We need our own research quadcopter for university robotics labs. They fly mapping, avoidance and tracking work, and today they lash sensors onto hobby frames that break. Plan on 300 a year for three years. It carries a dome lidar (65 x 65 x 60 mm, 265 g, four M3 holes 5 mm deep on 48 x 36 mm), an onboard computer (63 x 103 x 30 mm, 190 g, 25 W) and a steadied colour camera at the nose. It runs on the smart packs the labs already own: 14.8 V, 5 Ah, 65 x 130 x 40 mm, 470 g.

Take-off mass is 2.2 kg at most, half a kilo of it payload. Some labs will leave our sensors off and bolt on half a kilo of their own, so give them somewhere to do that. I want 10 minutes of hover and full thrust of twice the weight. With the rotors turning it has to fit a 600 mm square, and stand no taller than 310 mm. The lidar must see the horizon all round. The camera should look from straight down to 25 degrees up, pan 50 degrees each way and stay level through 40 degrees of roll. It should hold position indoors as well as outside.

Students will fly it, so expect landings at three times its weight on one side, and wet grass. Plugging in a battery must never let the rotors start. Someone standing beside it must be able to arm and stop it, and the pilot needs a kill that doesn't depend on software. Batteries change without tools, and a broken arm with hand tools. Everything we make ourselves, tooling spread over the three years, should stay under about 450 euros an aircraft; bought electronics are separate.

## Design

**What the brief loads onto the airframe**

- Weight is 2.2 x 9.81 = 21.6 N, so each rotor hovers at 5.4 N and needs 11 N at full thrust.
- A landing at three times the weight puts 65 N on one skid.
- The pack holds 74 Wh. Using 80 % of it in 10 minutes allows about 355 W.

**Decisions**

1. **Ten-inch propellers on a 410 mm diagonal.** Neighbouring motors stand 290 mm apart, leaving 36 mm between the discs and a swept square of 544 mm.
   - In hover each rotor needs about 55 W at the shaft (36 W ideal, 65 % efficient). With 72 % drive efficiency and 39 W for electronics, that makes about 345 W.
   - Nine-inch propellers would need about 380 W and give 9.3 minutes. Eleven-inch ones at the same gap would fill 595 of the 600 mm, on longer arms.

2. **Direct-drive 2216 motors, no reducer.** At 95 to 112 turns a second, 55 W is 0.08 to 0.09 N m, against 0.12 N m rated. Full thrust needs about twice that, 0.16 to 0.19 against a peak of 0.18, so it is for seconds only and has to be tested. Keys and nut threads are handed, so neither propeller fits the wrong motor.

3. **The battery lies inside the frame.** Two plates stand 28 mm apart, and the lower one is open to the rear, so the pack slides into a tray that hangs below it. Under a closed plate the pack would sit about 20 mm lower, with longer legs and more leverage on them. On top, it would be in the lidar's place. A strap looped round two deck hangers holds it without tools.

4. **Phenolic laminate for plates and tubes.** Woven carbon is stiffer, but dearer, and it screens the antennas. The cost aim decides.
   - An arm is a 14 mm tube with a 1 mm wall. At its outer clamp bolt, 11 N x 135.5 mm = 1.49 N m on about 88 mm³, or 17 MPa before the local rise at the holes.
   - Glued plugs keep the bolts from crushing the tube and let the motor leads pass on both sides.

5. **Two splayed legs on skids.** Legs on the arms would send every landing through the arm clamps. These stand in slit aluminium sockets, with braces up to the upper plate.
   - 65 N at 56 mm makes 3.6 N m, which the plates take edgewise as about 120 N each.
   - The 18 mm leg sees 15 MPa at its socket.
   - The skid is the weak member: half the load at each foot, 127 mm from the tee, gives 33 MPa.

6. **The lidar on top, on gel.** Its dome's centre is at 255 mm. The satellite receiver on its mast behind ends at 248 mm, and the propeller nuts at 203 mm. Four pairs of bushes at 6 N/mm carry about 0.3 kg, so it bounces at about 45 Hz; its highest mode, at 63 Hz, is still under the rotors' 95. The screws tighten on sleeves, and their washers are wider than the roof holes, so a torn bush can't release the lidar.

7. **A three-axis gimbal at the nose.** Hollow-shaft motors drive pan, roll and tilt directly.
   - Even 5 mm out of balance, 50 g of camera and arm needs 2.5 mN m, against an estimated 20 mN m rated.
   - Four silicone balls at 2 N/mm under about 0.12 kg give 41 Hz.

8. **A deck under the belly.** The computer stands on it, and its fan draws through a window. The front grid takes a lab's own load. The brief asks for no data radio, so that is an option: under the deck it would shut the front grid from below, and with antennas, holders and screws it would add about 85 g and bring the aircraft to 2,275 g before leads. A flow sensor looks down from a cage floor below, for holding position indoors; the satellite receiver serves outdoors.

9. **Arming by a latch, not by the plug.** The drives are dead when the battery is connected. A sealed switch on the deck's tail sets a latch on the power board, and a lamp on the drive rail lights. The stop button and the control receiver's kill line clear it with no processor between. The buttons lie over 100 mm below the blades.

**Wires through a frame that comes apart**

- Motor leads run inside the arms to 2 mm bullet plugs.
- Leads to the deck are laid into the lower plate from its edges, so no plug has to pass a hole there.
- Gimbal leads pass the shafts' 4.5 mm bores.
- Only the lidar's and the satellite receiver's leads tie the canopy to the frame.
- The battery plug is rated 90 A, against 72 A at full throttle.

**Making 300 a year**

- *Routed laminate:* five flat plates, with 2 mm corners on the outlines of the main ones. No tooling.
- *Sawn tubes:* arms, legs and skids, drilled in jigs.
- *Moulded PA6-GF30:* 2,400 clamp halves, 2,400 plugs and 1,200 tee halves a year. They need draft and a plain parting.
- *Moulded ASA:* canopy and corner housings, large thin shells that would take hours each to print.
- *Printed ASA:* hatch, mast, bay roof, gimbal housing, sensor pod and whip holder. These volumes don't earn a mould.
- *Milled 6061:* motor mounts, sockets, braces, lidar bracket, gimbal arms, cover and camera case. Posts are turned.
- *Laser-cut 5052:* battery cage and nose bracket, then bent; camera lid and heat spreader stay flat.
- *Foam and rubber:* feet moulded in foam; pads, buffer and cushions cut from sheet.
- *Circuit boards:* power board and gimbal board, in FR4.
- *Bought:* motors, propellers, lidar, computer, receivers, controllers, camera module, connectors, dampers and gel bushes.

**Assembly and service**

1. Screw cage, hangers and posts to the lower plate; stand the clamp bolts in it.
2. Lay in clamps and arms; close with the upper plate, which carries the power board and bay roof.
3. Fit leg sockets, speed controllers and flight controller.
4. Slide on the housings, then the motor mounts. Tighten clamps and mounts with the motor seats on a flat jig.
5. Hang the deck; fit legs, gimbal and harness.
6. Fit the canopy with lidar and mast, then battery, then propellers.

To change an arm, take off the canopy, unplug three motor leads, remove two nuts, and drop the clamp bolts just over 30 mm. The arm then draws out.

**Check against the brief**

- Take-off mass 2.2 kg: **missed**. The estimate is 2,190 g before leads, and the motor leads alone, 2.4 m of 20 AWG, hold 11 g of copper. The weight of leads and additions has to come out of the parts we make, still to be worked out. At 2.2 kg hover comes right as well, but only by calculation and with 3 % to spare.
- Payload 0.5 kg: **missed** with lidar, computer and gimbal (585 g) aboard; whether it must lift both is to be asked of the buyer. In their place it comes to 2,190 - 585 + 500 = 2,105 g before leads, so 95 g are left for leads and additions: to be weighed.
- Somewhere to bolt it: **met**. The deck's front grid has five rows of 3.2 mm holes ahead of the computer, 5.4 mm apart, and is free from above and below. A lab that adds a data radio there must set it on spacers.
- Hover 10 minutes: about 10.3 by calculation at 2.2 kg. At 2,250 g it takes 316 + 39 = 355 W, which is 10 minutes, so 60 g are left for leads and additions: to be weighed and flown.
- Thrust twice the weight: **not shown**. The 11 N is what a rotor needs, not a measured thrust. At 2.2 kg the peak torque allows 0.18 / 0.092 = 1.96 times the weight if the rotors hover at 95 turns a second, and 2.3 at 112: to be tested. The lower figure calls for a stronger motor. The packs' protection must also pass 72 A.
- 600 mm square, 310 mm tall: **met**, 544 and 277 mm.
- Lidar's horizon: **to be tested**. The satellite receiver ends 7 mm below the dome's centre, but the lidar leans 5 degrees forward, so to the rear it must see 5 degrees below its own level. If it can't, the bracket must stand level.
- Camera angles: **met** one at a time; 90 down to 30 up, pan 60 and roll 45 each way. Together **missed**: panned 50 degrees in a 40 degree roll, the tilt needs about 55 up on the low side and 120 down on the high side. Its stops, leads and clearances must be redrawn for that.
- Position hold: **to be tested**. The compass feels the battery current and must be calibrated for it.
- Landing on one side: **to be tested**, skid tubes first. If one foot takes it all, their stress doubles, and 65 N x 165 mm bends the leg to about 50 MPa; the tube maker's strength must cover both.
- Wet grass: **to be tested**. The power board is varnished and the buttons sealed, but the computer's fan is open and needs a splash guard, which isn't in the model yet.
- Safe plugging-in and arming: provided; **to be tested**. The pilot's kill is **missed**: it still depends on the radio link's own firmware, and needs its own transmitter and receiver with hard-wired decoding, range to be tested. The stop beside the aircraft is **missed** too, as a hand goes in below the turning blades to reach its button: both buttons must move to a boom that ends behind the blade circles, for which the 600 mm square leaves 56 mm. Its root is still to be worked out, as a 10 N push 0.22 m behind the deck's 2 mm tail makes 2.2 N m. The model that follows has neither of these, nor the lighter build, the gimbal's wider tilt or the splash guard, and all five hold up its release.
- Battery without tools: **met**, as strap and plug open by hand. Arm with hand tools: **met**, but away from the jig only the close bolt holes set the new motor upright.
- 450 euros: **not costed**. Laminate instead of carbon, printed small parts and moulds only for numerous or large pieces serve it. Before release every made part must be priced, with the tooling spread over 900 aircraft.

design.py (build123d, millimetres) builds the pieces and their assembly, and ends with product, the parts list, where each made piece names the folder of its shop programs. Its other words: bodies: what moves as one, the first standing still; joins: how the copies of a body hold; joints: a tree, each at 0 in the pose drawn; cables: drawn only; order: each copy with the way it comes from, and how far; show: about six seconds of the product at work; yearly: how many are made in a year; spec: the ratings, loads, sizes and flows of such a product; drives: what moves each axis; tools: tool points with their payload; balances: it walks, flies, swims or balances. Part 1 of 4:

FILE: design.py
"""Research quadcopter with a dome lidar and a three-axis nose gimbal. The nose points to -y; left and right are as seen from the front."""

import functools
import math

from build123d import *


UP = (Align.CENTER, Align.CENTER, Align.MIN)
DOWN = (Align.CENTER, Align.CENTER, Align.MAX)
FLIP = Rot(180, 0, 0)
DRAFT = 1  # on moulded pieces
CLEAR = {1.6: 1.8, 2: 2.2, 2.2: 2.5, 2.5: 2.9, 3: 3.4}  # clearance holes
PITCH = {1.6: 0.35, 2: 0.4, 2.5: 0.45, 3: 0.5}
PILOT, FILLED_PILOT = 1.8, 1.9  # for the 2.2 mm thread-forming screws, in plain and in glass-filled plastic
PIN_HOLE = {2.5: 2.6, 3: 3.1}  # close holes: these bolts locate the tubes, and set the motors upright
INSERT_D, INSERT_L = 4, 4  # M3 heat-set insert
LEAD_IN, SOCKET_PLAY = 0.4, 0.12  # of the bores that take a tube

# Centre frame
WHEELBASE = 410
MOTOR_R = WHEELBASE / 2
ARM_ANGLES = (225, 315, 45, 135)
ARM_Z = 156
PLATE, LOWER_PLATE = 2, 3  # the lower plate is cut open for the battery, and bears the legs
CLAMP_H = 14  # arm axis to each plate
LOW_Z, UP_Z = ARM_Z - CLAMP_H, ARM_Z + CLAMP_H  # the inner faces of the two plates
BELLY_Z, TOP_Z = LOW_Z - LOWER_PLATE, UP_Z + PLATE  # and their outer faces
UPPER_OUTLINE = [(60, 43.6), (46, 57.6), (34, 66)]  # one quarter
LOWER_OUTLINE = [(61, 43.2), (48, 56.2), (34, 58)]  # one quarter
LOWER_BRIDGE = [(33, -66.5), (47, -56)]  # half of the bridge ahead of the battery
BATTERY_PLAY = 1
CORNER_R = 2  # of routed outlines and windows
POST_D, POST_CHAMFER = 6, 0.3
FRAME_POST = (53, 19.5)
BRACE_AT, BRACE_W, BRACE_T, BRACE_WAIST = (53, 11), (14, 6.5), 6, 16  # over the leg sockets; widths at the foot and from the waist up
SIDE_HOLE, LEAD_INLET = (54, 29), 4  # leads to the deck are laid in from the plates' edges, so that no plug has to pass
PHASE_HOLE_R = 52  # motor leads

# Arms
TUBE_D, TUBE_WALL = 14, 1
TUBE_FROM, TUBE_L = 57.5, 131
TUBE_HOLES = (4, 12)  # from each end
PLUG_D, PLUG_W, PLUG_L, PLUG_CORE = 11.9, 5.2, 16, 2.6
SPLIT = 0.5  # gap between clamp halves
CLAMP_WALL, CLAMP_L, CLAMP_BOSS = 2.25, 24.5, 7
CLAMP_WEB, CLAMP_WEB_W = 4.6, 21  # the cross web that seats on the plate
CORNER_SCREW = (7.5, 11)  # beside and above the arm axis
MOUNT_D, MOUNT_T, SEAT = 33, 4.5, 3  # SEAT: motor seat above the arm axis
COLLAR_D, COLLAR_FLATS, COLLAR_FROM, COLLAR_TO = 19, 17, 15, 34  # from the motor axis
COLLAR_NECK = (16.8, 2.5)  # the step at its mouth
TUBE_END = MOTOR_R - TUBE_FROM - TUBE_L
SLIT, SLIT_L, SLIT_END_D = 1, 15, 2.5

# Motors and propellers: 2216 outrunner, four M3 on the 16 x 19 cross, M5 propeller seat
MOTOR_D, MOTOR_BASE, BELL_FROM, BELL_TO, CONE_TO, CONE_D = 28.4, 4, 4.6, 28, 31.5, 21
MOTOR_HOLES = [(d / 2 * math.cos(math.radians(a)), d / 2 * math.sin(math.radians(a))) for d, a in ((16, 45), (19, 135), (16, 225), (19, 315))]
STATOR_D, STATOR_H, STATOR_Z, TEETH, POLES = 22, 16, 8.5, 12, 14
STATOR_BORE, AIR_GAP, MAGNET_T = 11, 0.3, 1.8
SHAFT_D, BEARING_D, BEARING_W, BEARING_Z = 4, 9, 4, (1.5, 22.5)
HUB_Z, HUB_D, HUB_H, NECK_D, STUD_D, NUT_H = 35.5, 15, 5, 9.5, 5, 3.5
DRIVES, DRIVE_H = {"ccw": (7.6, 6.8), "cw": (8.5, 5.9)}, 2.5  # diameter and flats of the key; neither hand of propeller goes on the other's
SLEEVE_D, SLEEVE_L = 7, 2.1  # the nut reaches down into the hub
PROP_PITCH, ROOT_ANGLES = 4.5 * 25.4, {6: 18, 15: 29}  # the blade flattens toward the hub
# radius, chord, thickness, height of the leading edge above the hub's underside
BLADE = [(6, 7.5, 2.8, 3.8), (15, 14, 2.5, 4.6), (29, 22, 2.2, 5.6), (50, 25, 1.9, 5.4), (78, 21, 1.5, 4.4), (105, 14, 1.1, 3.2), (127, 3, 0.6, 2.4)]
PROP_ANGLES = (-58, 58, -38, 38)

# Body shell, about the arm plane: a point of each facet, the azimuth and the elevation of its normal
WALL, CANOPY_WALL, SEAM = 2, 1.6, 0.3
ROOF_Z, ROOF_X, ROOF_Y, FRONT_SLOPE, SIDE_SLOPE = 52, 22, 24, 30, 35
HIP_BEVEL = ((ROOF_X, ROOF_Y, ROOF_Z - 0.7), 41, 66)
ROOF = [((0, 0, ROOF_Z), 0, 90), ((ROOF_X, 0, ROOF_Z), 0, 90 - SIDE_SLOPE), ((0, ROOF_Y, ROOF_Z), 90, 90 - FRONT_SLOPE), HIP_BEVEL]
FLANKS = [((63, 0, -10), 0, DRAFT), ((55, 55, 1), 45, 8), ((48.5, 61.5, 1), 53, 9)]
BROW = [((0, 70, 9), 90, 9)]
CHIN = [((48.5, 62.5, -4), 84, -28)]
CHIN_GROOVE = 0.7  # along the chin's upper edge
HOUSING_X, HOUSING_Y = 33.5, 30  # where the corner housings begin
SKIRT_Z, BROW_Z = SEAM - CLAMP_H, 15
SLOPE = Plane((0, -ROOF_Y, ROOF_Z), (1, 0, 0), (0, -math.sin(math.radians(FRONT_SLOPE)), math.cos(math.radians(FRONT_SLOPE))))
HATCH_T = 2
HATCH_OUTLINE = [(0, -19), (6, -8.5), (19.5, -8.5), (36, -29), (39.5, -38), (37.5, -42), (31, -47.5), (24, -42.5), (22, -39), (8.5, -39), (3, -44), (0, -44)]
HATCH_DIAMOND = [(0, -21), (7, -35.5), (2.5, -42.5), (0, -42.5)]
HATCH_SCREWS = [(-32, -39), (0, -32), (32, -39)]
HATCH_WINDOW, HATCH_WINDOW_AT = (18, 15.5), (15.5, -47.3)  # in plan, over the fuses
VENTS = [[(5.5, -64.5), (8.5, -59.5), (21, -59.5), (23, -63), (20.5, -64.5)], [(23, -27), (34, -39.5), (31, -40.5), (20.5, -29)]]
WELL_D, REAR_WELL = 7.4, (27.5, 58)  # canopy screws: four into the frame posts, and two at the rear against pitching
LIMITER_D, LIMITER_FLANGE, LIMITER_GRIP = 5, (7, 0.8), 0.08  # a brass sleeve in each well's floor takes the screw's 0.5 N m
HATCH_BOSS_D, HATCH_BOSS_H = 8.5, 5  # for the hatch's inserts
GROMMET_D, ROOF_GROMMET_D, GROMMET_WALL = 8, 14, 1.5  # the motors' and the lidar's plugs pass these holes; the grommets are slit, and buttoned in round the leads
TIE, TIE_HEAD, TIE_SLOT = (2.5, 1), (3.6, 5, 4.7), (2, 3.5)  # 2.5 mm cable tie
SADDLE, SADDLE_Y, LIDAR_LEAD_D = (4, 6, 2.5), -16, 3  # the lidar's lead is tied to a saddle under the roof

# Satellite receiver and compass: level, on a mast that stands square on the rear slope, behind the lidar and under its field
MAST_ON_SLOPE = Rot(0, 0, 180) * SLOPE.location * Pos(0, -36)
MAST_H, MAST_BORE, MAST_WALL, MAST_FOOT, MAST_TABLE_D, MAST_TABLE_AFT = 53, (13, 9), 1.6, (27, 25, 2), 30, 5  # the bore passes the receiver's plug
MAST_SCREW, MAST_BOSS, SATELLITE = (10, 9), (5.6, 7), (40, 12)
RIB_T, RIB_H, RIB_X, RIB_L = 1, 5.5, 13.8, 50  # under the mast's foot: they lift its modes over the rotors' speed in hover

# Lidar: 65 x 65 x 60, four M3 on 48 x 36, M12 plug at the rear
LIDAR_Z, LIDAR_TILT, LIDAR_W, LIDAR_H = 217, 5, 65, 60
LIDAR_HOLES, LIDAR_THREAD = (48, 36), 5
LIDAR_SEAM, LIDAR_FACE, LIDAR_RING, RING_D, DOME_D = 4, 26, (33, 39), 51, 44
RING_FLUTES, LIDAR_PANEL = 48, [(27.5, 0.4), (30.2, 3.6), (30.2, 23), (28, 25.2)]
BRACKET_T, BRACKET_SIZE, BRACKET_POST, BRACKET_POST_D = 2, (55, 49), (15, 17), 9
# On four pairs of gel bushes the lidar's modes lie at 18 to 63 Hz, under the rotors' 95 turns a second in hover. The screws are tightened on sleeves, and their washers are wider than the roof's holes
ISOLATOR_D, ISOLATOR_HOLE, ISOLATOR_GRIP, ISOLATOR_SLEEVE, ISOLATOR_WASHER = 11, 7.5, 0.1, (4.5, 7), (9, 0.8)
ISOLATOR_FLANGE = (ISOLATOR_SLEEVE[1] - CANOPY_WALL) / 2
BRACKET_Z = ARM_Z + ROOF_Z + ISOLATOR_FLANGE  # the feet of its posts

# Battery and its cage
BATTERY = (65, 130, 40)
BATTERY_Y, PAD_T = -48, 1  # its front face
SHEET, BEND_R = 1.5, 1.5
CAGE_Z, CAGE_W, CAGE_FLANGE, CAGE_FLANGE_L = 116, 69.5, 43.2, 58
CAGE_SIDE, CAGE_SIDE_H, CAGE_LIP = (-42, 64), 19, (36, 11)
BATTERY_Z, CAGE_FRONT = CAGE_Z + SHEET + PAD_T, BATTERY_Y - PAD_T
FLARE_Y, FLARE_L, FLARE_ANGLE, FLARE_Z, FLARE_FROM = 68.5, 12.5, 25, (4, 25), 60  # the walls open out at the mouth
STRAP_W, STRAP_T, STRAP_SLOT, STRAP_SLOT_R = 12, 1, (65.5, 5.5), 1  # it pulls on the rear hangers, and the slots only guide it: from this y, to so far along the flare
GUARD_Z, GUARD_T, GUARD_W, GUARD_Y, GUARD_RAMP = BATTERY_Z + BATTERY[2] + 1.5, 1.2, 64, (-31, 64), (8, 35)  # the bay's roof; length and angle of its ramp

# Deck and what hangs on it
DECK_Z = 82
DECK_OUTLINE = [(33, -76), (44, -58), (52.5, -52), (52.5, 56), (44, 66), (35, 66), (31, 83)]
TAIL_Y, SWITCH_D = 75, 7  # the deck's tail, 107 mm under the blades and roofed by the battery
TAIL = {"whips": (-23.5, TAIL_Y), "lamp": (-7.5, TAIL_Y), "stop": (7.5, TAIL_Y), "arm": (22.5, TAIL_Y)}
WHIP, WHIP_HOLDER, WHIP_X, WHIP_Z, WHIP_SCREW_Y = (3, 45), (15, 12, 7), 4.2, 4, 3  # the control receiver's two antennas, one down and one aft
TIE_Z, TIE_BUNDLE = 101, 1.2  # the leads to the tail are tied to the rear hangers
GRID, GRID_HOLE, GRID_R, GRID_COLUMNS, GRID_ROWS, GRID_Y = 5.4, 3.2, 0.8, 13, 24, -67.5
DECK_WINDOW, DECK_WINDOW_Y = (42, 91), 14  # air for the computer's fan
DECK_SLOT, DECK_SLOT_AT = (36, 5), (47, -17)  # leads to the pod, and to a data radio where one is fitted
HANGER = (39.5, 24)
HANGER_L = BELLY_Z - SHEET - DECK_Z - PLATE
CAGE_POST, CAGE_POST_L = (45.5, 42), 40
FLOOR_T, STRUT_W, EYE_D, FLOOR_HUB, FLOOR_ROUND = 4, 4.6, 10, (32, 34), 1.5
FLOOR_Z = DECK_Z - CAGE_POST_L - FLOOR_T
POD_SECTION = [(8, -8), (15.3, -1), (15.3, 0), (13.5, FLOOR_T)]
POD_L, POD_SCREWS, FLOW_SENSOR = 52, (7.5, 13), (13, 20, 6)
COMPUTER, COMPUTER_Y, COMPUTER_EARS = (63, 103, 30), 11.5, [(x, y) for x in (-38, 38) for y in (-11, 54)]
FAN, FAN_Y, FAN_Z = (40, 40, 10), 39.5, 3.5  # in the computer's underside
COMPUTER_PORTS, COMPUTER_PORT_Z = {"power": (1, -32), "serial": (1, 4), "lidar": (1, -14), "radio": (-1, -2)}, 9  # side and place

# Landing gear
SKID_X, SKID_L, SPLAY = 112, 340, 24
LEG_D = 18
FOOT_D, FOOT_FLAT, FOOT_NECK, FOOT_L, FOOT_DEPTH, FOOT_GRIP = 26, 16, 21.5, 33, 28, 1
SKID_Z = FOOT_D / 2
LEG_TOP = (BELLY_Z - SKID_Z) / math.cos(math.radians(SPLAY))  # along the leg, from the skid to the lower plate
SOCKET_X = SKID_X - LEG_TOP * math.sin(math.radians(SPLAY))
SOCKET_W, SOCKET_L, SOCKET_BLOCK, SOCKET_END, SOCKET_FLOOR, SOCKET_BOLT, SOCKET_COLLAR = 22, 30, 14, 21, 5.5, 10.5, 21
LEG_L = 124
LEG_FROM = LEG_TOP - SOCKET_FLOOR - LEG_L
TEE_WALL, TEE_L, TEE_H, TEE_BAND = 2.25, 76, 22, 0.6
TEE_EAR, TEE_EAR_T, TEE_PIN, TEE_LEG_PIN = (15.5, 14), 3, 24, 16  # bolts beside the leg, through the skid and through the leg

# Gimbal
GIMBAL_Y, CAMERA_Z = -100, 113.5
NOSE_Z, NOSE_W, NOSE_Y, NOSE_FLANGE = 145, 61, (-123, -49), (18.5, -66)
NOSE_SCREWS = [(x, y) for x in (-23, 23) for y in (-61.5, -53.5)]
NOSE_SCREW_HOLE = 3.8  # takes up the scatter of the bracket's four bends
NOSE_HOLE, NOSE_RISE, NOSE_SHOULDER = 27, 7, (8, 5)
DAMPER, DAMPER_GAP, DAMPER_D, DAMPER_NECK, DAMPER_CAP, DAMPER_CAP_H = (22.5, 14), 4.5, 9.6, 5.5, 7.6, 3
GIMBAL_Z = NOSE_Z + SHEET + DAMPER_GAP  # underside of the gimbal plate
GM_D, GM_H, GM_PCD, GM_BORE = 23, 10.5, 14, 4.5  # gimbal motor, four M2 in each face; a JST SUR plug passes its shaft lengthwise
GM_HOLES = [(GM_PCD / 2 * math.cos(math.radians(a)), GM_PCD / 2 * math.sin(math.radians(a))) for a in (45, 135, 225, 315)]
PAN_W, LINK_W, LINK_T, LINK_KNEE = 16, 14, 3, 11
PAN_Z = GIMBAL_Z - GM_H
ROLL_Y = 22  # camera centre to the roll arm
ROLL_BACK = ROLL_Y + LINK_T + GM_H
CAMERA, CAMERA_R, CAMERA_EDGE, CAMERA_WALL, CAMERA_X, CAMERA_FRONT = (24.5, 22, 22), 4.5, 0.8, 1.5, 5.75, -12
TILT_X = CAMERA_X - CAMERA[0] / 2 - GM_H
LID_SCREWS, LENS_D, MODULE_SCREWS, MODULE_THREAD = (9.3, 8), 10, [(-4, 0), (4, 0)], 4.5
BOX_Y, BOX_H, BOX_W, BOX_FOOT, BOX_WALL = (-16, 13), 32, 45, (15.5, 9.5), 1.6
BOX_EARS, BOX_EAR_D = [(x, z) for x in (-22.2, 22.2) for z in (11.8, 29.2)], 5.6
BOX_LOW_SCREWS, BOX_FEET = [(-10.8, 5), (10.8, 5)], [(x, y) for x in (-12.5, 12.5) for y in (-7.5, 7.5)]
COVER_T, PANEL, PANEL_Z = 2, (27, 28, 1), 15.5
CLOVER_Z, CLOVER_D, CLOVER_LOBES, CLOVER_LOBE_D = 18.5, 15, (12.8, 11), 7
STATUS_AT, STATUS, STATUS_PADS = (-6, 5), (4.6, 2.4), (-17, -7)
GIMBAL_BOARD, GIMBAL_BOARD_HOLE, STANDOFF_L = (38, 22), 16, 10

# Electronics under the canopy
BOARD_T, BOARD_GAP = 1.6, 2
BOARD_Z = UP_Z - BOARD_GAP  # the power board's back
POWER_BOARD, POWER_TAIL, POWER_GUSSET = (90, 52), (46, 66), 8
POWER_TONGUE, TONGUE_NOTCH_Y, TONGUE_SCREW = (32, -62), -45.5, (8, -41.5)  # it brings the fuses and four sockets out ahead of the flight controller, in a notch of the upper plate
POWER_HOLES = [*((x, y) for x in (-15.25, 15.25) for y in (-15.25, 15.25)), (-17.5, 58), (17.5, 58), (-TONGUE_SCREW[0], TONGUE_SCREW[1]), TONGUE_SCREW]  # 30.5 mm square, and two at each end
CONTROLLER, FOAM, FOAM_Y = (44, 85, 12), (40, 14, 3), 31
ESC, ESC_AT, ESC_PHASES = (14, 24, 6), (36, 19), [(x, 5.5) for x in (-4, 0, 4)]
BULLET, BULLET_SLEEVE = (2, 4), (3, 7)  # 2 mm bullet plug
XT90, XT90_Y, XT90_PITCH, XT90_PIN, XT90_PLUG_L = (20.8, 27.1, 10.5), 47, 10.9, 3.8, 16  # XT90 socket and plug; XT90_Y: the socket's pins
XT90_FROM = XT90_Y - 2.5
XT30, XT30_AT, XT30_PITCH, XT30_PIN, XT30_PLUG_L = (10.2, 5.2, 4.5), (32.5, 3.3), 5, 1.8, 10  # XT30 sockets of the speed controllers
RECEIVER, RECEIVER_X = (16, 15, 6), -43  # the control receiver, on the lower plate between the left leg's braces
FUSE_AT = (10, -49)
TOP_SOCKETS = {"controller": (-7.6, -56.5), "lidar": (7, -56.5), "buttons": (41.6, 0)}  # upright on the power board's back, in openings of the upper plate
EDGE_SOCKETS = {"gimbal": (-8, POWER_TONGUE[1]), "network": (5.75, POWER_TONGUE[1]), "computer": (POWER_BOARD[0] / 2, 0),
                "radio": (-POWER_BOARD[0] / 2, -4.2), "receiver": (-POWER_BOARD[0] / 2, 3.6)}  # their mouths; they hang clear of the bay's roof, with free air under their latches
GIMBAL_SOCKETS = {"pan": (-10.2, -7.6), "roll": (0, -7.6), "tilt": (10.2, -7.6), "camera": (5, 7.6), "encoder": (-5, 7.6), "power": (5, -7.6), "serial": (-3, -7.6)}


def quarters(x, y):
    return [(x, y), (-x, y), (-x, -y), (x, -y)]


def mirrored(half):
    """A line from its half at +x, and on through its mirror image."""
    return [*half, *((-x, y) for x, y in reversed(half) if x)]


def both_sides(half):
    """An outline from its half at +x."""
    return anticlockwise(mirrored(half))


def all_round(quarter):
    """An outline from its quarter at +x, +y."""
    return both_sides([*((x, -y) for x, y in reversed(quarter)), *quarter])


def anticlockwise(points):
    area = sum(a[0] * b[1] - b[0] * a[1] for a, b in zip(points, [*points[1:], points[0]]))
    return list(points) if area > 0 else list(reversed(points))


def polar(radius, angle):
    return radius * math.cos(math.radians(angle)), radius * math.sin(math.radians(angle))


def turned(*profile):
    """A solid of revolution about z from (radius, z) corners."""
    with BuildPart() as solid:
        with BuildSketch(Plane.XZ):
            Polygon(*profile, align=None)
        revolve(axis=Axis.Z)
    return solid.part


def drilled_depth(size, depth):
    return depth + 3 * PITCH[size]


def tapped(size, depth):
    """A blind tapped hole, down from z = 0."""
    core, deep = (size - PITCH[size]) / 2, drilled_depth(size, depth)
    return turned((0, 0.5), (size / 2, 0.5), (size / 2, -depth), (core, -depth), (core, -deep), (0, -deep - 0.6 * core))


ARM_BOLTS = [TUBE_FROM + h for h in TUBE_HOLES]
MOUNT_BOLTS = [-TUBE_END - h for h in TUBE_HOLES]
CLAMP_HOLES = [polar(r, a) for a in ARM_ANGLES for r in ARM_BOLTS]
WELLS = [*quarters(*FRAME_POST), *mirrored([REAR_WELL])]


# ---------------------------------------------------------------- centre frame and arms


def make_upper_plate():
    with BuildPart() as plate:
        with BuildSketch() as outline:
            Polygon(*all_round(UPPER_OUTLINE), align=None)
            with Locations((0, UPPER_OUTLINE[-1][1])):
                Rectangle(XT90[0] + 3, 2 * (UPPER_OUTLINE[-1][1] - XT90_FROM + 2), mode=Mode.SUBTRACT)  # battery socket
            with Locations((0, TONGUE_NOTCH_Y)):
                Rectangle(POWER_TONGUE[0] + 2, UPPER_OUTLINE[-1][1], align=(Align.CENTER, Align.MAX), mode=Mode.SUBTRACT)  # fuses and front sockets
            fillet(outline.vertices(), CORNER_R)
            inner, outer = XT30_AT[0] - XT30[0] / 2 - 1.5, POWER_BOARD[0] / 2 + 0.5
            with GridLocations(inner + outer, 0, 2, 1):
                RectangleRounded(outer - inner, 2 * XT30_AT[1] + XT30[1] + 2, CORNER_R, mode=Mode.SUBTRACT)  # the sockets of the speed controllers and of the buttons
            with GridLocations(2 * FRAME_POST[0], 0, 2, 1):
                RectangleRounded(8, 12, CORNER_R, mode=Mode.SUBTRACT)  # signal leads
            RectangleRounded(22, 44, 2 * CORNER_R, mode=Mode.SUBTRACT)  # air for the power board
            with PolarLocations(PHASE_HOLE_R, 4, 45):
                Circle(GROMMET_D / 2, mode=Mode.SUBTRACT)
        extrude(amount=PLATE)
        with Locations(*CLAMP_HOLES):
            Hole(PIN_HOLE[3] / 2)
        with Locations(*WELLS, *quarters(*BRACE_AT), *POWER_HOLES):
            Hole(CLEAR[3] / 2)
        with Locations(*NOSE_SCREWS):
            Hole(NOSE_SCREW_HOLE / 2)
    return plate.part


def make_lower_plate():
    with BuildPart() as plate:
        with BuildSketch() as outline:
            Polygon(*all_round(LOWER_OUTLINE), align=None)
            Polygon(*both_sides(LOWER_BRIDGE), align=None)
            fillet(outline.vertices().filter_by(lambda v: v.Y < LOWER_OUTLINE[-1][1] - 0.1), CORNER_R)
            with Locations((0, BATTERY_Y - BATTERY_PLAY)):
                RectangleRounded(BATTERY[0] + 2 * BATTERY_PLAY, BATTERY[1], CORNER_R + BATTERY_PLAY, align=(Align.CENTER, Align.MIN), mode=Mode.SUBTRACT)
            with Locations(*quarters(*SIDE_HOLE)):
                Circle(GROMMET_D / 2, mode=Mode.SUBTRACT)
            with Locations(*quarters(SIDE_HOLE[0] + GROMMET_D, SIDE_HOLE[1])):
                Rectangle(2 * GROMMET_D, LEAD_INLET, mode=Mode.SUBTRACT)
        extrude(amount=LOWER_PLATE)
        with Locations(*CLAMP_HOLES):
            Hole(PIN_HOLE[3] / 2)
        with Locations(*quarters(*FRAME_POST), *quarters(*BRACE_AT), *quarters(*HANGER)):
            Hole(CLEAR[3] / 2)
    return plate.part


POST_THREAD, POST_DRILL = 8, 21


def post_core_depth(length):
    return min(length / 2 + 0.5, POST_DRILL)


def post(length):
    """A round spacer, drilled and tapped M3 from both ends."""
    with BuildPart() as spacer:
        Cylinder(POST_D / 2, length, align=UP)
        chamfer(spacer.edges().filter_by(GeomType.CIRCLE), POST_CHAMFER)
        with Locations(Pos(0, 0, length), FLIP):
            Hole((3 - PITCH[3]) / 2, post_core_depth(length))
            Hole(1.5, POST_THREAD)
    return spacer.part


def make_frame_post():
    return post(2 * CLAMP_H)


def make_deck_hanger():
    return post(HANGER_L)


def make_cage_post():
    return post(CAGE_POST_L)


def make_leg_brace():
    """Stands between the plates over a leg socket, so that both plates take the leg's moment edgewise"""
    foot, head = (width / 2 for width in BRACE_W)
    with BuildPart() as brace:
        with BuildSketch(Plane.XZ) as profile:
            Polygon(*both_sides([(foot, 0), (head, BRACE_WAIST), (head, 2 * CLAMP_H)]), align=None)
            fillet(profile.vertices().group_by(Axis.Y)[1], 10)
        extrude(amount=BRACE_T / 2, both=True)
        Hole(CLEAR[3] / 2)
    return brace.part


def along_x(x):
    return Plane.YZ.offset(x)


def make_arm_clamp(drilled=True):
    """Half of an arm's root clamp."""
    with BuildPart() as clamp:
        with BuildSketch(along_x(0)):
            Circle(TUBE_D / 2 + CLAMP_WALL)
        extrude(amount=CLAMP_L)
        split(bisect_by=Plane.XY.offset(SPLIT / 2))
        with BuildSketch(Plane.XY):
            Rectangle(CLAMP_L, 2 * TUBE_D, align=(Align.MIN, Align.CENTER))
        extrude(amount=CLAMP_H, taper=DRAFT, mode=Mode.INTERSECT)
        with BuildSketch(Plane.XY.offset(SPLIT / 2)):
            with Locations((TUBE_HOLES[0], 0)):
                RectangleRounded(CLAMP_WEB, CLAMP_WEB_W, 0.8)
        extrude(amount=CLAMP_H - SPLIT / 2, taper=DRAFT / 2)
        with BuildSketch(Plane.XY.offset(SPLIT / 2)):
            SlotCenterPoint((sum(TUBE_HOLES) / 2, 0), (TUBE_HOLES[1], 0), CLAMP_BOSS)
        extrude(amount=CLAMP_H - SPLIT / 2, taper=DRAFT / 2)
        with BuildSketch(along_x(-1)):
            Circle(TUBE_D / 2)
        extrude(amount=CLAMP_L + 2, mode=Mode.SUBTRACT)
        with Locations(*[(x, 0) for x in TUBE_HOLES]):
            Hole(CLEAR[3] / 2)
        if drilled:
            with BuildSketch(along_x(0)):
                with Locations(*[(s * CORNER_SCREW[0], CORNER_SCREW[1]) for s in (-1, 1)]):
                    Circle(FILLED_PILOT / 2)
            extrude(amount=2 * TUBE_HOLES[0], mode=Mode.SUBTRACT)
    return clamp.part


def tube(outside, length, holes, size):
    with BuildPart() as pipe:
        with BuildSketch():
            Circle(outside / 2)
            Circle(outside / 2 - TUBE_WALL, mode=Mode.SUBTRACT)
        extrude(amount=length)
        with Locations(*[Pos(0, 0, z) * Rot(90, 0, 0) for z in holes]):
            Hole(size / 2)
    return pipe.part


ARM_TUBE_HOLES = [*TUBE_HOLES, *(TUBE_L - h for h in TUBE_HOLES)]


def make_arm_tube():
    return tube(TUBE_D, TUBE_L, ARM_TUBE_HOLES, PIN_HOLE[3])


def make_tube_plug():
    """Web across the tube that keeps the bolts from crushing it and sheathes them; the motor leads and their plugs pass on both sides"""
    with BuildPart() as plug:
        with BuildSketch(Plane.XZ):
            with Locations((0, PLUG_L / 2)):
                SlotOverall(PLUG_L, PLUG_W, rotation=90)
        extrude(amount=TUBE_D / 2, both=True, taper=DRAFT / 2)
        Cylinder(PLUG_D / 2, 3 * PLUG_L, mode=Mode.INTERSECT)
        with Locations(*[Pos(0, 0, z) * Rot(90, 0, 0) for z in TUBE_HOLES]):
            Hole(PIN_HOLE[3] / 2 + 0.05)
        with Locations(Pos(0, 0, PLUG_L / 2) * Rot(90, 0, 0)):
            Hole(PLUG_CORE / 2)
    return plug.part


MOUNT_CENTRE_D, LEAD_NOTCH, LEAD_NOTCH_X, LEAD_NOTCH_R, LEAD_BORE = 10, (5.5, 10), -12.25, 1.6, 12
MOUNT_VENTS, MOUNT_VENT_D = [polar(11.5, a) for a in (-90, 0, 90)], 6.5  # air for the motor


def make_motor_mount():
    """Platform and split collar; the origin is where the motor axis meets the arm axis, x points outward."""
    with BuildPart() as mount:
        with BuildSketch(Plane.XY.offset(SEAT - MOUNT_T)) as platform:
            Circle(MOUNT_D / 2)
            Rectangle(COLLAR_FROM, COLLAR_D, align=(Align.MAX, Align.CENTER))
            with Locations((-COLLAR_FROM, 0)):
                Rectangle(MOUNT_D, MOUNT_D, align=(Align.MAX, Align.CENTER), mode=Mode.SUBTRACT)
            Circle(MOUNT_CENTRE_D / 2, mode=Mode.SUBTRACT)
            with Locations(*MOUNT_VENTS):
                Circle(MOUNT_VENT_D / 2, mode=Mode.SUBTRACT)
            with Locations((LEAD_NOTCH_X, 0)):
                RectangleRounded(*LEAD_NOTCH, LEAD_NOTCH_R, mode=Mode.SUBTRACT)
        extrude(amount=MOUNT_T)
        with BuildSketch(along_x(-COLLAR_FROM)):
            Circle(COLLAR_D / 2)
            Rectangle(COLLAR_D, COLLAR_FLATS, mode=Mode.INTERSECT)
        extrude(amount=COLLAR_FROM - COLLAR_TO + COLLAR_NECK[1])
        with BuildSketch(along_x(-COLLAR_TO)):
            Circle(COLLAR_NECK[0] / 2)
        extrude(amount=COLLAR_NECK[1])
        with Locations(along_x(-COLLAR_TO)):
            r = (TUBE_D + SOCKET_PLAY) / 2
            add(turned((0, 0), (r + LEAD_IN, 0), (r, LEAD_IN), (r, COLLAR_TO - TUBE_END), (LEAD_BORE / 2, COLLAR_TO - TUBE_END), (LEAD_BORE / 2, COLLAR_TO - COLLAR_FROM + 0.5), (0, COLLAR_TO - COLLAR_FROM + 0.5)), mode=Mode.SUBTRACT)
        with Locations((-COLLAR_TO, 0)):
            Box(2 * SLIT_L, MOUNT_D, SLIT, mode=Mode.SUBTRACT)
        with Locations(Pos(SLIT_L - COLLAR_TO, 0, 0) * Rot(90, 0, 0)):
            Hole(SLIT_END_D / 2)
        with Locations(*MOTOR_HOLES):
            Hole(CLEAR[3] / 2)
        with Locations(*[(x, 0) for x in MOUNT_BOLTS]):
            Hole(PIN_HOLE[3] / 2)
    return mount.part


# ---------------------------------------------------------------- motor and propeller, bought


def make_motor_base():
    with BuildPart() as base:
        with BuildSketch():
            Circle(MOTOR_D / 2)
            with PolarLocations(MOTOR_D / 2, 4):
                RectangleRounded(14, 8.5, 2, mode=Mode.SUBTRACT)  # air and the leads pass between the four arms
        extrude(amount=MOTOR_BASE)
        with BuildSketch(Plane.XY.offset(MOTOR_BASE - 1)):
            Circle(MOTOR_D / 2)
            Circle(MOTOR_D / 2 - 1.2, mode=Mode.SUBTRACT)
        extrude(amount=1)
        with PolarLocations(MOTOR_D / 2 + 0.5, 4, 45):
            with Locations(Pos(0, 0, MOTOR_BASE / 2) * Rot(0, 90, 0)):
                Box(MOTOR_BASE, 5.5, 2, align=DOWN)  # a lug on each arm
                Hole(0.5, 1)
        Cylinder(STATOR_BORE / 2, BEARING_Z[1] + BEARING_W, align=UP)
        Hole(BEARING_D / 2 - 1)
        with Locations((0, 0, 0), (0, 0, BEARING_Z[1])):
            Cylinder(BEARING_D / 2, BEARING_Z[0] + BEARING_W, align=UP, mode=Mode.SUBTRACT)
        with Locations(*MOTOR_HOLES):
            Cylinder(1.5, MOTOR_BASE, align=UP, mode=Mode.SUBTRACT)
    return base.part


TOOTH_W, YOKE_R, SHOE_R = 1.6, 6.6, 10.2


def make_motor_stator():
    """Stack of 0.2 mm laminations"""
    with BuildPart() as stack:
        with BuildSketch(Plane.XY.offset(STATOR_Z)):
            Circle(STATOR_D / 2)
            Circle(SHOE_R, mode=Mode.SUBTRACT)
            with PolarLocations(STATOR_D / 2, TEETH, 180 / TEETH):
                Rectangle(3, 1.2, mode=Mode.SUBTRACT)
            with PolarLocations((YOKE_R + SHOE_R) / 2, TEETH):
                Rectangle(SHOE_R - YOKE_R + 0.6, TOOTH_W)
            Circle(YOKE_R)
            Circle(STATOR_BORE / 2, mode=Mode.SUBTRACT)
        extrude(amount=STATOR_H)
    return stack.part


def make_motor_winding():
    """Twelve coils and the ring of their connections"""
    with BuildPart() as coils:
        for k in range(TEETH):
            with BuildSketch(Plane(Rot(0, 0, k * 360 / TEETH) * along_x(YOKE_R + 0.2).location)):
                with Locations((0, STATOR_Z + STATOR_H / 2)):
                    SlotOverall(STATOR_H + 5, 3.4, rotation=90)
                    Rectangle(TOOTH_W, STATOR_H, mode=Mode.SUBTRACT)
            extrude(amount=SHOE_R - YOKE_R - 0.45)
        with BuildSketch(Plane.XY.offset(STATOR_Z - 3.2)):
            Circle(9.4)
            Circle(7.4, mode=Mode.SUBTRACT)
        extrude(amount=1.3)
    return coils.part


MAGNET_R = STATOR_D / 2 + AIR_GAP
STUD_TOP, SHAFT_TOP = HUB_Z + HUB_H + NUT_H, HUB_Z - 1.5


def drive_key(hand, play=0.0):
    across, flats = DRIVES[hand]
    with BuildSketch() as key:
        Circle(across / 2 + play)
        Rectangle(2 * across, flats + 2 * play, mode=Mode.INTERSECT)
    return key.sketch


def make_motor_bell(hand):
    with BuildPart() as bell:
        r, inside, seam, cap = MOTOR_D / 2, MAGNET_R + MAGNET_T, 15.6, BELL_TO - 1.5
        add(turned((inside, BELL_FROM), (r, BELL_FROM), (r, seam - 0.5), (r - 0.3, seam - 0.5), (r - 0.3, seam + 0.5), (r, seam + 0.5),
                   (r, cap - 0.2), (r - 0.2, cap), (r, cap + 0.2), (r, BELL_TO), (r - 0.4, BELL_TO + 0.6),
                   (CONE_D / 2 + 1, CONE_TO), (NECK_D / 2, CONE_TO), (NECK_D / 2, HUB_Z), (STUD_D / 2, HUB_Z), (STUD_D / 2, STUD_TOP - 0.4), (STUD_D / 2 - 0.4, STUD_TOP), (0, STUD_TOP), (0, SHAFT_TOP),
                   (SHAFT_D / 2, SHAFT_TOP), (SHAFT_D / 2, BEARING_Z[1] + BEARING_W), (2.8, BEARING_Z[1] + BEARING_W),
                   (NECK_D / 2, CONE_TO - 1.5), (CONE_D / 2, CONE_TO - 1.5), (inside, BELL_TO - 0.5)))
        with BuildSketch(Plane.XY.offset(BELL_TO + 0.3)):
            with PolarLocations(0, 10):
                Polygon(polar(7.5, -11), polar(13.8, -14), polar(13.8, 14), polar(7.5, 11), align=None)
        extrude(amount=CONE_TO - BELL_TO, mode=Mode.SUBTRACT)
        with BuildSketch(Plane.XY.offset(HUB_Z)):
            add(drive_key(hand))
        extrude(amount=DRIVE_H)
    return bell.part


def make_motor_magnets():
    """Fourteen magnets in their spacing cage"""
    with BuildPart() as ring:
        with BuildSketch(Plane.XY.offset(STATOR_Z - 1)):
            Circle(MAGNET_R + MAGNET_T)
            Circle(MAGNET_R, mode=Mode.SUBTRACT)
        extrude(amount=STATOR_H + 1)
        with Locations((0, 0, STATOR_Z)):
            with PolarLocations(MAGNET_R + MAGNET_T / 2, POLES):
                Box(2 * MAGNET_T, 1, STATOR_H, align=UP, mode=Mode.SUBTRACT)
    return ring.part


GROOVE_D, CLIP_Z, CLIP_T = 3.2, 0.4, 0.6


def make_motor_shaft():
    r = SHAFT_D / 2
    return turned((0, -0.6), (r, -0.6), (r, CLIP_Z), (GROOVE_D / 2, CLIP_Z), (GROOVE_D / 2, CLIP_Z + CLIP_T), (r, CLIP_Z + CLIP_T), (r, SHAFT_TOP), (0, SHAFT_TOP))


def ring(bore, outside, height):
    with BuildPart() as sleeve:
        Cylinder(outside / 2, height, align=UP)
        Hole(bore / 2)
    return sleeve.part


def shielded_bearing(bore, outside, width):
    a, b, step = bore / 2, outside / 2, (outside - bore) / 7
    return turned((a, 0), (a + step, 0), (a + step, 0.2), (b - step, 0.2), (b - step, 0), (b, 0), (b, width), (b - step, width), (b - step, width - 0.2), (a + step, width - 0.2), (a + step, width), (a, width))


def make_motor_bearing():
    return shielded_bearing(SHAFT_D + 0.04, BEARING_D, BEARING_W)


def make_motor_washer():
    return ring(SHAFT_D, 5.6, BEARING_Z[0] - CLIP_Z - CLIP_T)


def make_motor_circlip():
    with BuildPart() as clip:
        add(ring(GROOVE_D, 7, CLIP_T))
        Box(4, 2.6, 2 * CLIP_T, align=(Align.MIN, Align.CENTER, Align.CENTER), mode=Mode.SUBTRACT)
    return clip.part


def aerofoil(radius, chord, thick, lead):
    """A cambered section across the blade; its leading edge is at +y."""
    angle = ROOT_ANGLES.get(radius, math.degrees(math.atan(PROP_PITCH / (2 * math.pi * radius))))
    nose, along, up = Vector(radius, 0.42 * chord * math.cos(math.radians(angle)), lead), Vector(0, *polar(1, 180 + angle)), Vector(0, *polar(1, 90 + angle))
    shape = [(1, 0.1), (0.7, 0.55), (0.35, 0.8), (0.1, 0.5), (0, 0), (0.1, -0.25), (0.35, -0.2), (0.7, -0.1), (1, -0.1)]
    points = [nose + along * chord * s + up * thick * h for s, h in shape]
    return Face(Wire([Edge.make_spline(points, parameters=list(range(len(points)))), Edge.make_line(points[-1], points[0])]))


@functools.cache
def make_propeller(hand):
    """10 x 4.5 inch, two blades; the hand is the way it turns, seen from above."""
    with BuildPart() as propeller:
        loft([aerofoil(*row) for row in BLADE])
        if hand == "cw":
            mirror(about=Plane.XZ, mode=Mode.REPLACE)
        add(propeller.part, rotation=(0, 0, 180))
        Cylinder(HUB_D / 2, HUB_H, align=UP)
        Hole(STUD_D / 2 + 0.05)
        with Locations((0, 0, HUB_H)):
            Hole(SLEEVE_D / 2 + 0.05, HUB_H - DRIVE_H)
        with BuildSketch():
            add(drive_key(hand, 0.05))
        extrude(amount=DRIVE_H + 0.2, mode=Mode.SUBTRACT)
    return propeller.part


def make_propeller_nut():
    with BuildPart() as nut:
        with BuildSketch():
            RegularPolygon(6, 6, major_radius=False)
            Circle(6.6, mode=Mode.INTERSECT)
        extrude(amount=NUT_H)
        chamfer(nut.edges().group_by(Axis.Z)[-1], 0.4)
        Cylinder(SLEEVE_D / 2, SLEEVE_L, align=DOWN)
        with Locations((0, 0, NUT_H)):
            CounterBoreHole(STUD_D / 2, 3.8, 0.4)
    return nut.part


# ---------------------------------------------------------------- body shell


def chin_groove():
    """What lies outside both the front flank and the chin, when each is set in by the groove's depth."""
    with BuildPart() as groove:
        Box(200, 200, 160)
        for point, azimuth, elevation in (FLANKS[-1], *CHIN):
            level, rise = polar(1, elevation)
            normal = Vector(*polar(level, azimuth), rise)
            split(bisect_by=Plane(Vector(point) - normal * CHIN_GROOVE, z_dir=normal))
    return groove.part


def faceted(facets, inset=0.0):
    """The convex body that these facets and their mirror images bound."""
    with BuildPart() as body:
        Box(200, 200, 160)
        for (x, y, z), azimuth, elevation in facets:
            level, rise = polar(1, elevation)
            nx, ny = (round(v, 9) for v in polar(level, azimuth))
            for sx in (1, -1) if nx else (1,):
                for sy in (1, -1) if ny else (1,):
                    normal = Vector(sx * nx, sy * ny, rise)
                    split(bisect_by=Plane(Vector(sx * x, sy * y, z) - normal * inset, z_dir=normal), keep=Keep.BOTTOM)
    return body.part


def hatch_bosses():
    """Pads under the front slope for the hatch's inserts"""
    with BuildPart() as bosses:
        for at in HATCH_SCREWS:
            middle = SLOPE.from_local_coords((*at, -(CANOPY_WALL + HATCH_BOSS_H) / 2))
            with BuildSketch(Plane.XY.offset(middle.Z - HATCH_BOSS_H)):
                with Locations((middle.X, middle.Y)):
                    Circle(HATCH_BOSS_D / 2)
            extrude(amount=3 * HATCH_BOSS_H, taper=-DRAFT)
        split(bisect_by=SLOPE.offset(-HATCH_BOSS_H))
    return bosses.part


def mast_ribs():
    """Two ribs down the rear slope, and one from each across to a rear well"""
    tips = Plane(MAST_ON_SLOPE).offset(-CANOPY_WALL - RIB_H)
    across = tips.intersect(Axis((0, REAR_WELL[1], 0), (0, 0, 1)))
    with BuildPart() as ribs:
        with BuildSketch(Plane(tips.origin, tips.x_dir, -tips.y_dir)):
            with Locations(*mirrored([(RIB_X, 0)])):
                Trapezoid(RIB_T, RIB_H + CANOPY_WALL, 90 + DRAFT / 2, align=(Align.CENTER, Align.MIN))
        extrude(amount=RIB_L / 2, both=True)
        with BuildSketch(Plane.XY.offset(across.Z)):
            with Locations(*mirrored([((RIB_X + REAR_WELL[0]) / 2, REAR_WELL[1])])):
                Rectangle(REAR_WELL[0] - RIB_X, RIB_T)
        extrude(amount=2 * RIB_H, taper=-DRAFT / 2)
    return ribs.part


def canopy_room():
    """All that lies under the canopy: its hollow, and the places of the corner housings and the two openings."""
    with BuildPart() as room:
        for sx, sy in quarters(1, 1):
            with BuildSketch(Plane.XY.offset(SKIRT_Z - 1)):
                with Locations((sx * (HOUSING_X - SEAM + 30), sy * (HOUSING_Y - SEAM + 30))):
                    Rectangle(60, 60)
            extrude(amount=ROOF_Z + 20, taper=DRAFT / 2)
        add(faceted(ROOF, CANOPY_WALL), mode=Mode.INTERSECT)
        add(faceted(ROOF + FLANKS + BROW, CANOPY_WALL))
        with Locations((0, 0, BROW_Z)):
            Box(2 * HOUSING_X + 2, 180, 60, align=DOWN)
        with Locations((0, UPPER_OUTLINE[-1][1], BROW_Z)):
            Wedge(XT90[0] + 5, XT90[2] - 1.5, 16, 1, 0, XT90[0] + 4, 16, rotation=(90, 0, 0), align=(Align.CENTER, Align.MIN, Align.CENTER))  # over the battery plug
        for x, y in WELLS:
            with BuildSketch(Plane.XY.offset(CLAMP_H + PLATE)):
                with Locations((x, y)):
                    Circle(WELL_D / 2 + 1.5)
            extrude(amount=24, taper=-DRAFT, mode=Mode.SUBTRACT)
        add([hatch_bosses(), mast_ribs()], mode=Mode.SUBTRACT)
        with BuildSketch(Plane.XY.offset(ROOF_Z - CANOPY_WALL)):
            with Locations((0, SADDLE_Y)):
                Rectangle(*SADDLE[:2])
        extrude(amount=-SADDLE[2], taper=DRAFT, mode=Mode.SUBTRACT)
    return room.part

def make_canopy(drilled=True):
    with BuildPart() as canopy:
        add(faceted(ROOF + FLANKS + BROW))
        split(bisect_by=Plane.XY.offset(SKIRT_Z))
        add(canopy_room(), mode=Mode.SUBTRACT)
        for x, y in WELLS:
            with BuildSketch(Plane.XY.offset(CLAMP_H + PLATE + WALL)):
                with Locations((x, y)):
                    Circle(WELL_D / 2)
            extrude(amount=24, taper=-DRAFT, mode=Mode.SUBTRACT)
        for outline in [[(s * x, y) for x, y in vent] for vent in VENTS for s in (1, -1)]:
            with BuildSketch(Plane.XY.offset(BROW_Z + 8)):
                Polygon(*anticlockwise(outline), align=None)
            extrude(amount=30, taper=-DRAFT, mode=Mode.SUBTRACT)
        for side in (1, -1):
            with BuildSketch(Plane.XY.offset(BROW_Z + 12)):
                with Locations((side * HATCH_WINDOW_AT[0], HATCH_WINDOW_AT[1])):
                    Rectangle(*HATCH_WINDOW)
            extrude(amount=20, taper=-DRAFT, mode=Mode.SUBTRACT)
        with BuildSketch(Plane.XY.offset(MAST_ON_SLOPE.position.Z - MAST_BORE[0] / 2)):
            with Locations((0, MAST_ON_SLOPE.position.Y)):
                SlotOverall(MAST_BORE[0] - 1, MAST_BORE[1], rotation=90)  # the satellite receiver's lead
        extrude(amount=MAST_BORE[0], taper=-DRAFT, mode=Mode.SUBTRACT)
        with BuildSketch(Plane.XY.offset(ROOF_Z)):
            with Locations(*mirrored([((SADDLE[0] + TIE_SLOT[0]) / 2, SADDLE_Y)])):
                Rectangle(*TIE_SLOT)
            with Locations(*quarters(*BRACKET_POST)):
                Circle(ISOLATOR_HOLE / 2)
        extrude(amount=-CANOPY_WALL, mode=Mode.SUBTRACT)
        with Locations(*WELLS):
            Hole((LIMITER_D - LIMITER_GRIP) / 2)
        Hole(ROOF_GROMMET_D / 2)
        if drilled:
            with Locations(*[SLOPE.location * Pos(*at) for at in HATCH_SCREWS]):
                Hole(INSERT_D / 2, HATCH_BOSS_H + 1)
            with Locations(*[MAST_ON_SLOPE * Pos(*at) for at in quarters(*MAST_SCREW)]):
                Hole(CLEAR[2.2] / 2, CANOPY_WALL + 1)
    return canopy.part


def make_well_sleeve():
    """Flanged compression limiter, as long as the well's floor is thick; z = 0 is the upper plate"""
    bore, (flange, thick) = CLEAR[3] / 2, LIMITER_FLANGE
    return turned((bore, 0), (LIMITER_D / 2 - 0.3, 0), (LIMITER_D / 2, 0.3), (LIMITER_D / 2, WALL), (flange / 2, WALL), (flange / 2, WALL + thick), (bore, WALL + thick))


def cable_tie(bundle):
    """The band round this outline, with the head at its +x end."""
    with BuildPart() as tie:
        with BuildSketch():
            add(bundle)
            offset(amount=TIE[1])
            add(bundle, mode=Mode.SUBTRACT)
        extrude(amount=TIE[0] / 2, both=True)
        with Locations((bundle.bounding_box().max.X, 0)):
            Box(*TIE_HEAD, align=(Align.MIN, Align.CENTER, Align.CENTER))
    return tie.part


def make_roof_tie():
    """Through the roof, round the saddle and the lidar's lead; x runs down from the roof's top"""
    with BuildSketch() as bundle:
        Rectangle(CANOPY_WALL + SADDLE[2] + LIDAR_LEAD_D, SADDLE[0], align=(Align.MIN, Align.CENTER))
        fillet(bundle.vertices().group_by(Axis.X)[-1], LIDAR_LEAD_D / 2)
    return cable_tie(bundle.sketch)


MAST_TABLE = Pos(0, 0, MAST_H) * Rot(-FRONT_SLOPE, 0, 0) * Pos(0, -MAST_TABLE_AFT)


def make_receiver_mast():
    """Hollow strut with a level table; z = 0 is the canopy's rear slope, and y runs up it"""
    with BuildPart() as mast:
        with BuildSketch():
            SlotOverall(*(side + 2 * MAST_WALL for side in MAST_BORE), rotation=90)
        extrude(amount=MAST_H + MAST_BORE[0])
        split(bisect_by=Plane(MAST_TABLE), keep=Keep.BOTTOM)
        with Locations(MAST_TABLE):
            Cylinder(MAST_TABLE_D / 2, MAST_WALL, align=DOWN)
        add(brick(MAST_FOOT, 3))
        with Locations(*quarters(*MAST_SCREW)):
            Cylinder(MAST_BOSS[0] / 2, MAST_BOSS[1], align=UP)
        with BuildSketch():
            Rectangle(2 * MAST_SCREW[0], 2 * MAST_SCREW[1] + MAST_WALL)  # ties the bosses to the strut
        extrude(amount=MAST_BOSS[1])
        with BuildSketch():
            SlotOverall(*MAST_BORE, rotation=90)
        extrude(amount=MAST_H + MAST_BORE[0], mode=Mode.SUBTRACT)
        with Locations(*[Pos(*at) * FLIP for at in quarters(*MAST_SCREW)]):
            Hole(PILOT / 2, MAST_BOSS[1] - 1)
    return mast.part


def make_satellite_receiver():
    """Patch antenna, ground plane and compass under a radome"""
    with BuildPart() as unit:
        Cylinder(SATELLITE[0] / 2, SATELLITE[1], align=UP)
        fillet(unit.edges().group_by(Axis.Z)[-1], 5)
    return unit.part


def make_hatch():
    """Cover on the front slope, over the two fuses."""
    with BuildPart() as hatch:
        with BuildSketch():
            Polygon(*both_sides(HATCH_OUTLINE), align=None)
        extrude(amount=HATCH_T, taper=12)
        with BuildSketch(Plane.XY.offset(HATCH_T)):
            Polygon(*both_sides(HATCH_DIAMOND), align=None)
        extrude(amount=0.5, taper=20)
        with Locations(*HATCH_SCREWS):
            Hole(CLEAR[3] / 2)
    return hatch.part


ON_ARM = Plane((0, 0, 0), (-1, 1, 0), (1, 1, 0))  # across the rear right arm; z runs out along it
HOUSING_SEAT, HOUSING_BOSS_D = 75.6, 5.6
HOUSING_SKIRT = Plane(Pos(HOUSING_X, HOUSING_Y, SKIRT_Z) * Rot(0, 0, 45) * Rot(0, -0.6 * DRAFT, 0))
HOUSING_BOSS_FROM = ARM_BOLTS[0] + CLAMP_WEB / 2 - 0.05


def housing_room():
    """The hollow behind a corner housing, less its two screw bosses."""
    with BuildPart() as room:
        add(faceted(FLANKS + CHIN, WALL))
        for side in (-1, 1):
            with BuildSketch(ON_ARM.offset(HOUSING_BOSS_FROM)):
                with Locations((side * CORNER_SCREW[0], CORNER_SCREW[1])):
                    Circle(HOUSING_BOSS_D / 2)
            extrude(amount=14, taper=-DRAFT / 2, mode=Mode.SUBTRACT)
    return room.part


@functools.cache
def make_corner_housing_a():
    """Shell round the root of the rear right and of the front left arm."""
    with BuildPart() as housing:
        add(faceted(FLANKS + CHIN))
        add(faceted(ROOF, CANOPY_WALL + SEAM), mode=Mode.INTERSECT)
        with Locations((HOUSING_X, HOUSING_Y, SKIRT_Z)):
            Box(60, 60, 60, align=Align.MIN, mode=Mode.INTERSECT)
        split(bisect_by=HOUSING_SKIRT)
        add([housing_room(), chin_groove()], mode=Mode.SUBTRACT)
        with BuildSketch(ON_ARM.offset(66)):
            Circle(TUBE_D / 2 + CLAMP_WALL + SEAM)
        extrude(amount=20, taper=-DRAFT, mode=Mode.SUBTRACT)
        with BuildSketch(ON_ARM.offset(68)):
            Polygon((-2, 12), (3, 12), (3, 20), (1, 23), (-2, 22), align=None)  # vent above the arm
        extrude(amount=12, taper=-DRAFT, mode=Mode.SUBTRACT)
        with Locations(*[ON_ARM.offset(HOUSING_SEAT).location * Pos(s * CORNER_SCREW[0], CORNER_SCREW[1]) for s in (-1, 1)]):
            add(turned((0, -14), (CLEAR[2.2] / 2 - 0.1, -14), (CLEAR[2.2] / 2 + 0.1, 0), (2.3, 0), (2.4, 3), (0, 3)), mode=Mode.SUBTRACT)
    return housing.part


def make_corner_housing_b():
    return mirror(make_corner_housing_a(), Plane.YZ)


# ---------------------------------------------------------------- lidar

LIDAR_AT = Pos(0, 0, LIDAR_Z) * Rot(LIDAR_TILT, 0, 0)
ROOF_SEEN_FROM_LIDAR = Plane(LIDAR_AT.inverse() * Pos(0, 0, BRACKET_Z))
BRACKET_FEET = [ROOF_SEEN_FROM_LIDAR.from_local_coords(p) for p in quarters(*BRACKET_POST)]
BRACKET_WINDOW = (44, 23)


def make_lidar_bracket():
    """Plate that leans the lidar forward, on four posts; z = 0 is the lidar's seat."""
    with BuildPart() as bracket:
        with BuildSketch():
            RectangleRounded(*BRACKET_SIZE, 4)
            RectangleRounded(*BRACKET_WINDOW, 4, mode=Mode.SUBTRACT)
        extrude(amount=-BRACKET_T)
        with Locations(*[(p.X, p.Y + 0.3) for p in BRACKET_FEET]):
            Cylinder(BRACKET_POST_D / 2, 20, align=DOWN)
        split(bisect_by=ROOF_SEEN_FROM_LIDAR)
        with GridLocations(*LIDAR_HOLES, 2, 2):
            Hole(CLEAR[3] / 2)
        with Locations(*[ROOF_SEEN_FROM_LIDAR.location * Pos(*p) for p in quarters(*BRACKET_POST)]):
            Hole(1.5)
    return bracket.part


def make_lidar_isolator():
    """Gel bush as its sleeve holds it, 0.5 shorter than free; z = 0 is its shoulder on the roof"""
    bore, neck, rim = ISOLATOR_SLEEVE[0] / 2, (ISOLATOR_HOLE + ISOLATOR_GRIP) / 2, ISOLATOR_D / 2
    return turned((bore, ISOLATOR_FLANGE), (rim - 1, ISOLATOR_FLANGE), (rim, 0), (neck, 0), (neck, -CANOPY_WALL / 2), (bore, -CANOPY_WALL / 2))


LIDAR_PLUG_Z, SCANNER_Z = 14, 20


def make_lidar_base():
    with BuildPart() as base:
        for z, width in ((0, LIDAR_W - 1.6), (0.8, LIDAR_W), (LIDAR_SEAM - 0.3, LIDAR_W), (LIDAR_SEAM, LIDAR_W - 0.7), (LIDAR_SEAM + 0.3, LIDAR_W),
                         (LIDAR_FACE - 1.5, LIDAR_W - 1.4), (LIDAR_FACE + 0.5, LIDAR_W - 3.5), (LIDAR_FACE + 3.5, LIDAR_W - 12)):
            with BuildSketch(Plane.XY.offset(z)):
                RectangleRounded(width, width, 4.5)
        loft(ruled=True)
        add(turned((0, LIDAR_FACE), (RING_D / 2 - 0.6, LIDAR_FACE), (RING_D / 2 - 0.6, LIDAR_RING[0]), (RING_D / 2, LIDAR_RING[0] + 0.3), (RING_D / 2, LIDAR_RING[1] - 2), (RING_D / 2 - 1.3, LIDAR_RING[1]), (0, LIDAR_RING[1])))
        with Locations((0, 0, LIDAR_RING[0])):
            with PolarLocations(RING_D / 2, RING_FLUTES):
                Box(0.5, 0.8, LIDAR_RING[1] - LIDAR_RING[0], align=UP, mode=Mode.SUBTRACT)  # flutes of the dome's ring
            add(ring(RING_D - 2.4, RING_D, 0.6).moved(Pos(0, 0, -0.6)), mode=Mode.SUBTRACT)  # and the seam under it
        with BuildSketch(Plane.XZ.offset(LIDAR_W / 2 - 1.1)):
            Polygon(*both_sides(LIDAR_PANEL), align=None)
        extrude(amount=1.2, taper=45)  # bevelled front panel
        with Locations(*[(x, y, LIDAR_FACE + 0.6) for x, y in quarters(21.5, 27.5)]):
            add(shoulder_slot(), mode=Mode.SUBTRACT)
        with Locations(*[(x, y, LIDAR_FACE + 0.6) for x, y in quarters(16.5, 27.5)]):
            Cylinder(1.4, 1.4, align=UP)  # a screw's head in each slot
        with Locations(*[(x, y, LIDAR_FACE + 1) for x, y in quarters(25, 21)]):
            Cylinder(1.8, 3.4, align=UP)  # heads of the lid's screws
        with Locations((0, 0, 14)):
            with GridLocations(LIDAR_W, 5, 2, 10):
                Box(5, 2.4, 17, mode=Mode.SUBTRACT)  # cooling ribs on the flanks
        with Locations((0, LIDAR_W / 2 - 2, LIDAR_PLUG_Z)):
            Cylinder(6, 10, rotation=(-90, 0, 0), align=UP)  # M12 socket
        with Locations((0, 0, SCANNER_Z)):
            Cylinder(DOME_D / 2 - WALL, 20, align=UP, mode=Mode.SUBTRACT)
            Cylinder(6, 8, align=UP)  # the fixed emitter and receiver
        with GridLocations(*LIDAR_HOLES, 2, 2):
            Hole(1.5, LIDAR_THREAD)
    return base.part


def shoulder_slot():
    with BuildPart() as slot:
        with BuildSketch():
            SlotOverall(14, 4)
        extrude(amount=5)
    return slot.part


def make_lidar_dome():
    with BuildPart() as dome:
        with Locations((0, 0, LIDAR_H - DOME_D / 2)):
            Sphere(DOME_D / 2)
            Sphere(DOME_D / 2 - WALL, mode=Mode.SUBTRACT)
        split(bisect_by=Plane.XY.offset(LIDAR_RING[1]))
    return dome.part


def make_lidar_scanner():
    """The mirror that turns under the dome."""
    with BuildPart() as scanner:
        with Locations((0, 0, SCANNER_Z + 0.1)):
            Cylinder(17, 12, align=UP)
            Cylinder(10, 31, align=UP)
            Cylinder(6.05, 8, align=UP, mode=Mode.SUBTRACT)
        split(bisect_by=Plane((0, 0, 46), z_dir=(0, -1, 1)), keep=Keep.BOTTOM)
    return scanner.part


def make_lidar_plug():
    """Angled M12 plug; y runs out from the socket's face"""
    with BuildPart() as plug:
        with Locations((0, -6, 0)):
            Cylinder(7.5, 23, rotation=(-90, 0, 0), align=UP)
            Cylinder(6, 6, rotation=(-90, 0, 0), align=UP, mode=Mode.SUBTRACT)
        with Locations((0, 10.5, 0)):
            Cylinder(5, 14, align=DOWN)
    return plug.part


# ---------------------------------------------------------------- battery, cage and deck


def sheet_section(points):
    """The section of a bent sheet from the corners of its middle line."""
    with BuildSketch() as strip:
        with BuildLine():
            FilletPolyline(*points, radius=BEND_R + SHEET / 2)
            offset(amount=SHEET / 2, side=Side.BOTH, kind=Kind.INTERSECTION)
        make_face()
    return strip.sketch


CAGE_H = BELLY_Z - CAGE_Z
CAGE_END = BATTERY_Y + BATTERY[1]
CAGE_FLAT = CAGE_W / 2 - SHEET - BEND_R  # half of the floor between the bends
CAGE_WINDOWS, CAGE_WINDOW_W = [(-20, 27), (14.5, 32), (51, 31)], 44  # place and length of each
CAGE_SLOTS, CAGE_SLOT, CAGE_SLOT_Z = (-24, 11, 46), (30, 10), 10.5
FLARE = Pos((CAGE_W - SHEET) / 2, FLARE_Y) * Rot(0, 0, 90 - FLARE_ANGLE)  # x runs along the right flare's middle, y into the bay
STRAP_Z = sum(FLARE_Z) / 2


def on_flare(along, inward):
    point = (FLARE * Pos(along, inward)).position
    return point.X, point.Y


def cage_flare():
    """The right wall's rear end, which leads the battery in and guides the strap."""
    half, mitre = SHEET / 2, SHEET / 2 * math.tan(math.radians(FLARE_ANGLE / 2))
    with BuildPart() as flare:
        with BuildSketch(Plane.XY.offset(FLARE_Z[0])) as plan:
            outer, inner = on_flare(mitre, -half), on_flare(-mitre, half)
            Polygon((CAGE_W / 2, FLARE_FROM), outer, on_flare(FLARE_L, -half), on_flare(FLARE_L, half), inner, (CAGE_W / 2 - SHEET, FLARE_FROM), align=None)
            for corner, radius in ((outer, BEND_R), (inner, BEND_R + SHEET)):
                fillet(plan.vertices().sort_by_distance(corner)[0], radius)
        extrude(amount=FLARE_Z[1] - FLARE_Z[0])
        fillet(flare.edges().filter_by(lambda e: abs(e.length - SHEET) < 0.01).sort_by(Axis.Y)[-2:], CORNER_R)
        with BuildSketch(along_x(CAGE_W / 2)):
            with Locations((STRAP_SLOT[0], STRAP_Z)):
                RectangleRounded(FLARE_Y - STRAP_SLOT[0] + 2, STRAP_W + 1, STRAP_SLOT_R, align=(Align.MIN, Align.CENTER))
        extrude(amount=2 * SHEET, both=True, mode=Mode.SUBTRACT)
        with BuildSketch(Plane(FLARE * Rot(90, 0, 0))):
            with Locations((STRAP_SLOT[1], STRAP_Z)):
                RectangleRounded(STRAP_SLOT[1] + 1, STRAP_W + 1, STRAP_SLOT_R, align=(Align.MAX, Align.CENTER))
        extrude(amount=SHEET, both=True, mode=Mode.SUBTRACT)
    return flare.part
